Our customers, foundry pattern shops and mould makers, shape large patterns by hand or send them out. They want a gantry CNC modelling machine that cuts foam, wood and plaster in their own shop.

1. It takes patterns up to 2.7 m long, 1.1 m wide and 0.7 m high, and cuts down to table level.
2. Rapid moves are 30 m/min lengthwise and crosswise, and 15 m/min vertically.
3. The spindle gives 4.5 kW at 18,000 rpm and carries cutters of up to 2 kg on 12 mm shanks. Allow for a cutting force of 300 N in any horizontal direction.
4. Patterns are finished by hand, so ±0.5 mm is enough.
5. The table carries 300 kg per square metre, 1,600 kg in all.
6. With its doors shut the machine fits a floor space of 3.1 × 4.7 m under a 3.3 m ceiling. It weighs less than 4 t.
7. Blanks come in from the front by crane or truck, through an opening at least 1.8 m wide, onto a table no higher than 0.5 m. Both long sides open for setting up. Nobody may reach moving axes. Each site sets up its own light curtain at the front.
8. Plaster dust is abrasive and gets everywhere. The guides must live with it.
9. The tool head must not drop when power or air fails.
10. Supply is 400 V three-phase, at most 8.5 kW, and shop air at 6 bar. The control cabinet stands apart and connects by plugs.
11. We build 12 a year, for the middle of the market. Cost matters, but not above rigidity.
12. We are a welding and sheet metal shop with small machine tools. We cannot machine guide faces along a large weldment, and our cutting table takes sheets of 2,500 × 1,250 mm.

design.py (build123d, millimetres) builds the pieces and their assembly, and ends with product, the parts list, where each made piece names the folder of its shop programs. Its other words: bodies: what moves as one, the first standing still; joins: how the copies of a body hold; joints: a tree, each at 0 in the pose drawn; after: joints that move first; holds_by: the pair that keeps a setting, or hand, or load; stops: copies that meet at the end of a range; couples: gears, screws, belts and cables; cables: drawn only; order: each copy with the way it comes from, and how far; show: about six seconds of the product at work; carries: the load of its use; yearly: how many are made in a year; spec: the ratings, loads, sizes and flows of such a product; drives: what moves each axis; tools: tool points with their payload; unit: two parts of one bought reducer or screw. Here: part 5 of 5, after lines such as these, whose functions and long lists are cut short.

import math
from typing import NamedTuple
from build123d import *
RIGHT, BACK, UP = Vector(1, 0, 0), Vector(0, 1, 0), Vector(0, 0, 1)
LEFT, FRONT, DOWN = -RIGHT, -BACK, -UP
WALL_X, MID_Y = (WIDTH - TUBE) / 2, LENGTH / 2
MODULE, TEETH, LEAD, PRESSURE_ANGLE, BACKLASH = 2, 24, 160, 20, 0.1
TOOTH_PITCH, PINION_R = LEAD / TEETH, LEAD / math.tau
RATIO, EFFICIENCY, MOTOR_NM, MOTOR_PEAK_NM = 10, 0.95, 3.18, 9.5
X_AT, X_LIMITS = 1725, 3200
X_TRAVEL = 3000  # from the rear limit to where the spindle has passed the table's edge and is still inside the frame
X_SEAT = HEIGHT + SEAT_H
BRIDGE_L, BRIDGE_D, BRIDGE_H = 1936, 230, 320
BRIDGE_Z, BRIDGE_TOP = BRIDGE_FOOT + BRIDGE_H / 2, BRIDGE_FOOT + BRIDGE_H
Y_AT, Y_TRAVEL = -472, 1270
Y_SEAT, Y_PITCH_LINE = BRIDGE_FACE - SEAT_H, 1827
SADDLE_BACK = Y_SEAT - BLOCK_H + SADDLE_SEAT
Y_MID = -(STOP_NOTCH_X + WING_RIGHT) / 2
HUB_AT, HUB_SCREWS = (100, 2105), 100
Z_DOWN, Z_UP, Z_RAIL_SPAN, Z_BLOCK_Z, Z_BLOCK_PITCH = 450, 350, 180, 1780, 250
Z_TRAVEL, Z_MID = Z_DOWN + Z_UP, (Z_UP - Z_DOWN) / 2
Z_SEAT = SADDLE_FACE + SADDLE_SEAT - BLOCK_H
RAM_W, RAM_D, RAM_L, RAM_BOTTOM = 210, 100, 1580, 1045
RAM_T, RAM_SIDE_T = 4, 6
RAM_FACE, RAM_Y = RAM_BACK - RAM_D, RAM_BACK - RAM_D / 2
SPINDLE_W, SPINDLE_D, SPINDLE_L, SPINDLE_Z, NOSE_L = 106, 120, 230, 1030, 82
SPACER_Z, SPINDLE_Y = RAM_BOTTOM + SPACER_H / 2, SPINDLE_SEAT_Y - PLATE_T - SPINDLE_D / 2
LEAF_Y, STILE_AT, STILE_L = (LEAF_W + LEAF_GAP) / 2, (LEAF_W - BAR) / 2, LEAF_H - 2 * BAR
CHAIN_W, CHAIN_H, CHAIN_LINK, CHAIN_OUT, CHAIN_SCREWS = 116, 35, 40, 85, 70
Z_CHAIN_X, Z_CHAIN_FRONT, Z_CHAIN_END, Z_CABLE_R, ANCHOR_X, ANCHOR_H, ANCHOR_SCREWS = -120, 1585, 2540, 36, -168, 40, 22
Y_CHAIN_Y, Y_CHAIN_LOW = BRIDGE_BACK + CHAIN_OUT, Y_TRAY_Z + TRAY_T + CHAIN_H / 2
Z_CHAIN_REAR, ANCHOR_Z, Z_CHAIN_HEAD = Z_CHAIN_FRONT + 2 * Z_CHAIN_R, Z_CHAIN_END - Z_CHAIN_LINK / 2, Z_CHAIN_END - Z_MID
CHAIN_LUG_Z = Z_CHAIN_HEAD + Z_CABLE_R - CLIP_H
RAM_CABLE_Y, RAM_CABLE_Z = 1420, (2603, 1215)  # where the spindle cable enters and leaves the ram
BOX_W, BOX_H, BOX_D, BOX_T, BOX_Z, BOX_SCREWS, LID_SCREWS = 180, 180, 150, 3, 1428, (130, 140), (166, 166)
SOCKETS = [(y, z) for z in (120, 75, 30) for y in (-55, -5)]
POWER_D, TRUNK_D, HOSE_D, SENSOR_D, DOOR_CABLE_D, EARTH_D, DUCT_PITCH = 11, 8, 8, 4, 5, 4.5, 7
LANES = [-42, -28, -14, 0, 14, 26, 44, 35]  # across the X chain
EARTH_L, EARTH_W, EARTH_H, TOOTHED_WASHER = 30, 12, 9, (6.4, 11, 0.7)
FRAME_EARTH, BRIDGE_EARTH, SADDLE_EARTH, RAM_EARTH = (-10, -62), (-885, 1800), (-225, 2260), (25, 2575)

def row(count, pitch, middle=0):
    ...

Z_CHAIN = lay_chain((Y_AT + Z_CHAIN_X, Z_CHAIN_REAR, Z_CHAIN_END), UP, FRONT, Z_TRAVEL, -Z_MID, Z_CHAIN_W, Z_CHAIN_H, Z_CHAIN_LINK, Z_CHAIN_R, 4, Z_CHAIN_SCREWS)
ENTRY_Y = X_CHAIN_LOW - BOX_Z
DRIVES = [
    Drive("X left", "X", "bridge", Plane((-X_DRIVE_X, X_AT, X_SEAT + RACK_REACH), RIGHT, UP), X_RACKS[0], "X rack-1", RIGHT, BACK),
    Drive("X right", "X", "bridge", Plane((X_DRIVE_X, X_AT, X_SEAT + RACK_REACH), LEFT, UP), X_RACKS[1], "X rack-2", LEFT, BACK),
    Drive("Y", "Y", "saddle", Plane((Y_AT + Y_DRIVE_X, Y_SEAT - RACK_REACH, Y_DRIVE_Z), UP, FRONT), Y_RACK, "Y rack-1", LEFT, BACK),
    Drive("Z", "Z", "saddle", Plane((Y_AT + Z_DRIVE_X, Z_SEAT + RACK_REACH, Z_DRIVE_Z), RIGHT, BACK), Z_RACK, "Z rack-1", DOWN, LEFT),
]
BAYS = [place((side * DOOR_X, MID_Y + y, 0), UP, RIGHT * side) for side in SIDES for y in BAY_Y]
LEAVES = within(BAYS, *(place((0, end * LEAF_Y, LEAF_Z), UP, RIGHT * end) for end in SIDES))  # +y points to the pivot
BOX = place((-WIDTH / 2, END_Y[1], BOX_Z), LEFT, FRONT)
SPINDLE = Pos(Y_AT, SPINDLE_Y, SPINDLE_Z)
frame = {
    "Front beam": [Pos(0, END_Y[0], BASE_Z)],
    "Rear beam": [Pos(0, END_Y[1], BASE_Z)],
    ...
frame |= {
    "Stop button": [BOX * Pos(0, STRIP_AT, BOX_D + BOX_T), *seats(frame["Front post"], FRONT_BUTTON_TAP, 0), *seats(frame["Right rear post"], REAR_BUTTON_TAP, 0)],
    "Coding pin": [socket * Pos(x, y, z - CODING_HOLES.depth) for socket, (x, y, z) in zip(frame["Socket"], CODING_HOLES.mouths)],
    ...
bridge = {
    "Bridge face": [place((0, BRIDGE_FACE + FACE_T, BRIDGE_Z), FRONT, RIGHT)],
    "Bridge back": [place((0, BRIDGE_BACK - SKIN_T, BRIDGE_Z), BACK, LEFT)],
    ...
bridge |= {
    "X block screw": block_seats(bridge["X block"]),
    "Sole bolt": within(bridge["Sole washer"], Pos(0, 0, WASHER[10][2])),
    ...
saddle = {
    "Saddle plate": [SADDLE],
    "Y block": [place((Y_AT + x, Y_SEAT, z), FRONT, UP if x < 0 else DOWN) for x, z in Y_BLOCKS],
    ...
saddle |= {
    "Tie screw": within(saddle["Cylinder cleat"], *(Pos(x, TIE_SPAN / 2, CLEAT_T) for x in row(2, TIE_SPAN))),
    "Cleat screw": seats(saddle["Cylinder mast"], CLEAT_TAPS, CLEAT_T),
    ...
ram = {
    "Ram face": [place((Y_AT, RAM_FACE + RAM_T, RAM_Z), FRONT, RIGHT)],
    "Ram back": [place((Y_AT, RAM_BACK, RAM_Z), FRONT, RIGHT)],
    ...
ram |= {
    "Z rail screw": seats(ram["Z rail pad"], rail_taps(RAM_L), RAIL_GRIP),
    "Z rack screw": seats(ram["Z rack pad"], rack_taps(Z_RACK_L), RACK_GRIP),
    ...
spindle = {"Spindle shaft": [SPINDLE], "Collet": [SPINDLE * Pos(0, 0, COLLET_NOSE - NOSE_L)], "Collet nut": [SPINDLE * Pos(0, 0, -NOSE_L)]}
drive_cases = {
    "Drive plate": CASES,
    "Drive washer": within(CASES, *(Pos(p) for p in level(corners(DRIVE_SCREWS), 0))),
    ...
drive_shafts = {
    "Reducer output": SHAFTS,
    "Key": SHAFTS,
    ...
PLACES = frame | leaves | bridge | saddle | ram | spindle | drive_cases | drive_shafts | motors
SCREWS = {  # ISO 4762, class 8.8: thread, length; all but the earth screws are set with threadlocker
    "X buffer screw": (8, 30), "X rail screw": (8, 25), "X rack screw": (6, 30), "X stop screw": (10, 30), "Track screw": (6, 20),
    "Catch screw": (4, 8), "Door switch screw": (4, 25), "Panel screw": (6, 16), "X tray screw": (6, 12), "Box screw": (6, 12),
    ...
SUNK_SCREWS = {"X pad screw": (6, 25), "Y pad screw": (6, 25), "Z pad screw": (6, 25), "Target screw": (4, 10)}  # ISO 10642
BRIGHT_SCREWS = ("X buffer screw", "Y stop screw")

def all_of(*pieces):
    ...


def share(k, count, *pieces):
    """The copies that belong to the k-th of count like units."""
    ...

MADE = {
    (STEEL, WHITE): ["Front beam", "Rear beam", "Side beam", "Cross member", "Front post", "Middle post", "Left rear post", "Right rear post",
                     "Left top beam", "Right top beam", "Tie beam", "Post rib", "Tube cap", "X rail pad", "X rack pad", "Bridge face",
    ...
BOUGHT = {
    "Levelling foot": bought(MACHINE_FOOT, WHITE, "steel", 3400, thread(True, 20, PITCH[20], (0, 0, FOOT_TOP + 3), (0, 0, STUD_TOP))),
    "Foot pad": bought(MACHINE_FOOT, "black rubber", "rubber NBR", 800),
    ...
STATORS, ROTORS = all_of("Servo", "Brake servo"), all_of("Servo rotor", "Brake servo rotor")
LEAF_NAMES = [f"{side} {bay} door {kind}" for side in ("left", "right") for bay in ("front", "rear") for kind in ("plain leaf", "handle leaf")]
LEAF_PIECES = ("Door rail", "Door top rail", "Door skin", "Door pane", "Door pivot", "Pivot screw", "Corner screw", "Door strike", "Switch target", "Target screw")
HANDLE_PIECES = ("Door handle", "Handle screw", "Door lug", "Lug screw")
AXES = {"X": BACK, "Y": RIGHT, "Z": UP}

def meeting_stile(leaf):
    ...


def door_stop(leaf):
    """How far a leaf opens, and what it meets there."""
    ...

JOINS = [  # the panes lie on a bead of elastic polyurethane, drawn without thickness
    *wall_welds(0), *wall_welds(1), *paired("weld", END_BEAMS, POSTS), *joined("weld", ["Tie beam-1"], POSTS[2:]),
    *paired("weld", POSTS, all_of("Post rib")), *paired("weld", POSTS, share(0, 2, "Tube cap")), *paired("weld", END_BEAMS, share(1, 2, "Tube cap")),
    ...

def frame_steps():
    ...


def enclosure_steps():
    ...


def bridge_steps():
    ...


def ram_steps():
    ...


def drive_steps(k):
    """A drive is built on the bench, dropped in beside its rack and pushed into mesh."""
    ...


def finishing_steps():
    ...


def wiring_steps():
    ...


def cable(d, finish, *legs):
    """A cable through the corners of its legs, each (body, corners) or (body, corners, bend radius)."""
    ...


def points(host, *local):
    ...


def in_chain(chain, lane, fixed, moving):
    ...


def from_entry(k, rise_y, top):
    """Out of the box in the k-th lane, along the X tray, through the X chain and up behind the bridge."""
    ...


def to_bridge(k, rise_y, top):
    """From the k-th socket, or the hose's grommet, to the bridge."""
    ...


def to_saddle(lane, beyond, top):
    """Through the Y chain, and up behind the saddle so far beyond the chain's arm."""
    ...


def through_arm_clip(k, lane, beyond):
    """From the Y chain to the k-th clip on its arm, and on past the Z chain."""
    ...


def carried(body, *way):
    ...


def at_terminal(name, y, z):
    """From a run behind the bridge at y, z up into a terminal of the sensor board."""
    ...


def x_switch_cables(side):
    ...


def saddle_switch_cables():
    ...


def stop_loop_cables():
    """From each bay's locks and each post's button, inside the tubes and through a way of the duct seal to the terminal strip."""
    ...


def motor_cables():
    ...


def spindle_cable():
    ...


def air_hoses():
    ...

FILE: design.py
def earth_wires():
    """From the sockets' earth pins to the frame, and on through the chains from body to body."""
    def lead(body, end):
        way = points(PLACES[f"{body.title()} earth terminal"][0], *((end * (EARTH_L / 2 + out), 0, EARTH_H / 2) for out in (0, 20)))
        return body, way[::end]
    y_lane, z_lane, loop, (y, z) = -44, 8, RAM_EARTH[1] - 55, SOCKETS[4]
    x, over, riser, along = Z_CHAIN_X + z_lane, Z_CHAIN_END + Z_CABLE_R, Z_CHAIN_REAR + 2 * Z_CABLE_R, CHAIN_LUG_Z + EARTH_D / 2
    runs = [
        [("frame", points(BOX, (12 - BOX_W / 2, y, z - 8), (-68, y, z - 8))), lead("frame", -1)],
        [lead("frame", 1), ("frame", points(BOX, (45, ENTRY_Y - 15, CHAIN_OUT - LANES[7]), (72, ENTRY_Y, CHAIN_OUT - LANES[7]))), *from_entry(7, Y_CHAIN_Y + y_lane, BRIDGE_EARTH[1]),
         ("bridge", [(-BRIDGE_L / 2, Y_CHAIN_Y + y_lane, BRIDGE_EARTH[1])]), lead("bridge", -1)],
        [lead("bridge", 1), ("bridge", [(-800, Y_CHAIN_Y + y_lane, Y_CHAIN_LOW)]), *to_saddle(y_lane, 65, 2170),
         carried("saddle", (SADDLE_EARTH[0], riser, 2170)), lead("saddle", -1)],
        [lead("saddle", 1), carried("saddle", (SADDLE_EARTH[0], riser + 15, 2340), (x, riser + 15, 2420), (x, riser, 2480)), (*carried("saddle", (x, riser, over), (x, Z_CHAIN_REAR, over)), Z_CABLE_R),
         *in_chain(Z_CHAIN, z_lane, "saddle", "ram"),
         carried("ram", (x, Z_CHAIN_FRONT, along + 3), (x, RAM_CABLE_Y + 9, along), (-25, RAM_CABLE_Y + 9, along), (-25, RAM_Y + RAM_EARTH[0], loop),
                 (RAM_SIDE_T + (EARTH_H - RAM_W) / 2, RAM_Y + RAM_EARTH[0], loop)), lead("ram", -1)],
    ]
    return [cable(EARTH_D, "green plastic", *legs) for legs in runs]


THRUST, PEAK_THRUST = (round(torque * RATIO * EFFICIENCY / PINION_R * 1000) for torque in (MOTOR_NM, MOTOR_PEAK_NM))

product = {
    "name": "Gantry CNC modelling machine",
    "yearly": 12,
    "pieces": {name: {"folder": name.lower().replace(" ", "_"), "material": material, "finish": finish} for (material, finish), names in MADE.items() for name in names}
              | {name: {"bought": f"ISO4762 M{size}x{length}", "finish": "zinc steel" if name in BRIGHT_SCREWS else "blackened steel"} for name, (size, length) in SCREWS.items()}
              | {name: {"bought": f"ISO10642 M{size}x{length}"} for name, (size, length) in SUNK_SCREWS.items()} | BOUGHT,
    "bodies": {
        "frame": all_of(*frame),
        "bridge": all_of(*bridge) + share(0, 2, *drive_cases) + STATORS[:2],
        "saddle": all_of(*saddle) + share(1, 2, *drive_cases) + STATORS[2:],
        "ram": all_of(*ram),
        "spindle": all_of(*spindle),
        **{f"{d.name} pinion": share(k, len(DRIVES), *drive_shafts) for k, d in enumerate(DRIVES)},
        **{f"{d.name} rotor": [ROTORS[k], *share(k, len(DRIVES), "Reducer input", "Hub screw")] for k, d in enumerate(DRIVES)},
        **{name: [f"Door stile-{k + 1}", meeting_stile(k), *share(k, len(LEAVES), *LEAF_PIECES), *share(k // 2, len(BAYS), *HANDLE_PIECES) * (k % 2)]
           for k, name in enumerate(LEAF_NAMES)},
    },
    "joins": JOINS,
    "joints": [
        {"name": "X", "type": "slide", "on": "frame", "moves": "bridge", "at": (0, X_AT, X_SEAT), "axis": AXES["X"], "range": row(2, X_TRAVEL, MID_Y + (X_LIMITS - X_TRAVEL) / 2 - X_AT)},
        {"name": "Y", "type": "slide", "on": "bridge", "moves": "saddle", "at": (Y_AT, Y_SEAT, BRIDGE_Z), "axis": AXES["Y"], "range": row(2, Y_TRAVEL, Y_MID - Y_AT)},
        {"name": "Z", "type": "slide", "on": "saddle", "moves": "ram", "at": (Y_AT, Z_SEAT, Z_BLOCK_Z), "axis": AXES["Z"], "range": row(2, Z_TRAVEL, Z_MID)},
        {"name": "spindle", "type": "hinge", "on": "ram", "moves": "spindle", "at": SPINDLE.position, "axis": DOWN},
        *[{"name": f"{d.name} {part}", "type": "hinge", "on": d.body, "moves": f"{d.name} {part}", "at": d.at.origin, "axis": d.at.z_dir}
          for d in DRIVES for part in ("pinion", "rotor")],
        # A leaf is swung by hand; shut, it is held by its magnet with 40 N
        *[{"name": name, "type": "hinge", "on": "frame", "moves": name, "at": points(LEAVES[k], (0, STILE_AT, 0))[0], "axis": UP if k % 2 else DOWN,
           "range": [0, door_stop(k)[0]], "holds_by": "hand", **({} if k % 2 else {"after": {LEAF_NAMES[k + 1]: 90}})} for k, name in enumerate(LEAF_NAMES)],
    ],
    "stops": [stop for k, name in enumerate(LEAF_NAMES) for stop in (
        {"joint": name, "at": 0, "between": [f"Door strike-{k + 1}", f"Door catch-{k // 2 + 1}"]},
        {"joint": name, "at": door_stop(k)[0], "between": [f"Door rail-{k + 1}", door_stop(k)[1]]})],
    "couples": [couple for k, d in enumerate(DRIVES) for couple in (
        {"follows": f"{d.name} pinion", "drive": d.joint, "ratio": (1 if d.joint == "Z" else -1) * d.at.y_dir.dot(AXES[d.joint]) * 360 / LEAD,
         "between": [f"Pinion-{k + 1}", d.rack_copy], "unit": True},
        {"follows": f"{d.name} rotor", "drive": f"{d.name} pinion", "ratio": RATIO, "between": [f"Reducer input-{k + 1}", f"Reducer output-{k + 1}"], "unit": True})],
    "drives": [
        *[{"joint": d.joint, "by": [STATORS[k], ROTORS[k]], "rated": THRUST, "peak": PEAK_THRUST, "speed": 250 if d.joint == "Z" else 500, "brake": d.joint == "Z"}
          for k, d in enumerate(DRIVES)],
        {"joint": "spindle", "by": ["Spindle body-1", "Spindle shaft-1"], "rated": 2.4, "peak": 3.6, "speed": 108000},
    ],
    "tools": [{"on": "Collet nut-1", "at": (Y_AT, SPINDLE_Y, SPINDLE_Z - NOSE_L), "payload_kg": 2}],
    # Supply: the control cabinet (400 V three-phase, 25 A) stands apart, with the main switch and a breaker for each
    # drive; its six leads end at the sockets of the terminal box.
    #   Sockets 1 to 4: servo drives X left, X right, Y, Z; 400 V, 2.8 A, 8.5 A peak; hybrid cable 4G1 with encoder and brake pairs.
    #     The Z brake takes 24 V 0.5 A from the brake relay of its drive.
    #   Socket 5: inverter to the spindle; 380 V 300 Hz 10 A; shielded 4G1.5 with a pair for the thermal switch. Its fan is on its shaft.
    #     Each of the five has its coding pin in another place, and takes only its own lead.
    #   Signal socket, which mates with no power plug: 24 V 4 A and 0 V (2 poles), limit switches (8), stop buttons out and back (4),
    #     guard locks and their release (3), light curtain (2). One trunk runs to the sensor board (fused at 0.5 A), which feeds
    #     the four X switches and, by a second trunk and the saddle's hub, both Y and both Z switches.
    #   Stop loop, two channels, joined at the terminal strip: four stop buttons, a lock on each of the eight leaves, and the curtain socket
    #     for the light curtain that the site sets up before the open front; the loop stays open without one.
    #     When it opens, the cabinet's safety controller brakes axes and spindle under power (stop category 1), then takes their torque off
    #     and drops the Z brake. It releases the locks only when drives and inverter report standstill; without power they stay as they are.
    #   Air: shop air, regulator at 6 bar, check valve, tank, and one hose to the rod side of the cylinder, which lifts 630 N.
    #   Earth: the sockets' earth pins go to a screw of their own in the frame, and a 4 mm2 wire goes on to bridge, saddle and ram.
    # Each cable is drawn as one sheath that holds all its cores, returns included; those in chains are rated for bends of 7.5 d
    "cables": [
        *motor_cables(), spindle_cable(),
        cable(TRUNK_D, "black rubber", *to_bridge(5, Y_CHAIN_Y - 32, Y_CHAIN_LOW), ("bridge", at_terminal("cabinet", Y_CHAIN_Y - 32, Y_CHAIN_LOW))),
        cable(TRUNK_D, "black rubber", ("bridge", at_terminal("saddle", Y_CHAIN_Y - 32, Y_CHAIN_LOW)[::-1]), *through_arm_clip(0, -32, 35),
              carried("saddle", (HUB_AT[0], SADDLE_BACK + 70, HUB_AT[1]), (HUB_AT[0], SADDLE_BACK + 20, HUB_AT[1]))),
        *x_switch_cables(-1), *x_switch_cables(1), *saddle_switch_cables(), *stop_loop_cables(),
        *air_hoses(), *earth_wires(),
    ],
    "order": [*frame_steps(), *enclosure_steps(), *bridge_steps(), *ram_steps(), *[step for k in range(len(DRIVES)) for step in drive_steps(k)],
              *finishing_steps(), *wiring_steps()],
    "show": [
        {"move": {"X": -1100, "Y": 100, "Z": 200, "spindle": 720}, "seconds": 1.5},
        {"move": {"Z": -440, "spindle": 1800}, "seconds": 1},
        {"move": {"Y": 500, "Z": -220, "spindle": 2880}, "seconds": 0.8},
        {"move": {"Y": 950, "Z": -440, "spindle": 3960}, "seconds": 0.8},
        {"move": {"X": 700, "spindle": 6120}, "seconds": 1.8},
        {"move": {"X": 0, "Y": 0, "Z": 0, "spindle": 7200}, "seconds": 1.3},
    ],
    "carries": [{"on": all_of("Table top"), "newtons": 16000}],  # 300 kg a square metre
    "spec": {"grams": 3300000, "volts": 400, "watts": 8500,
             "loads": [{"on": "Collet nut-1", "newtons": 300, "way": way} for way in (RIGHT, FRONT)]},
}
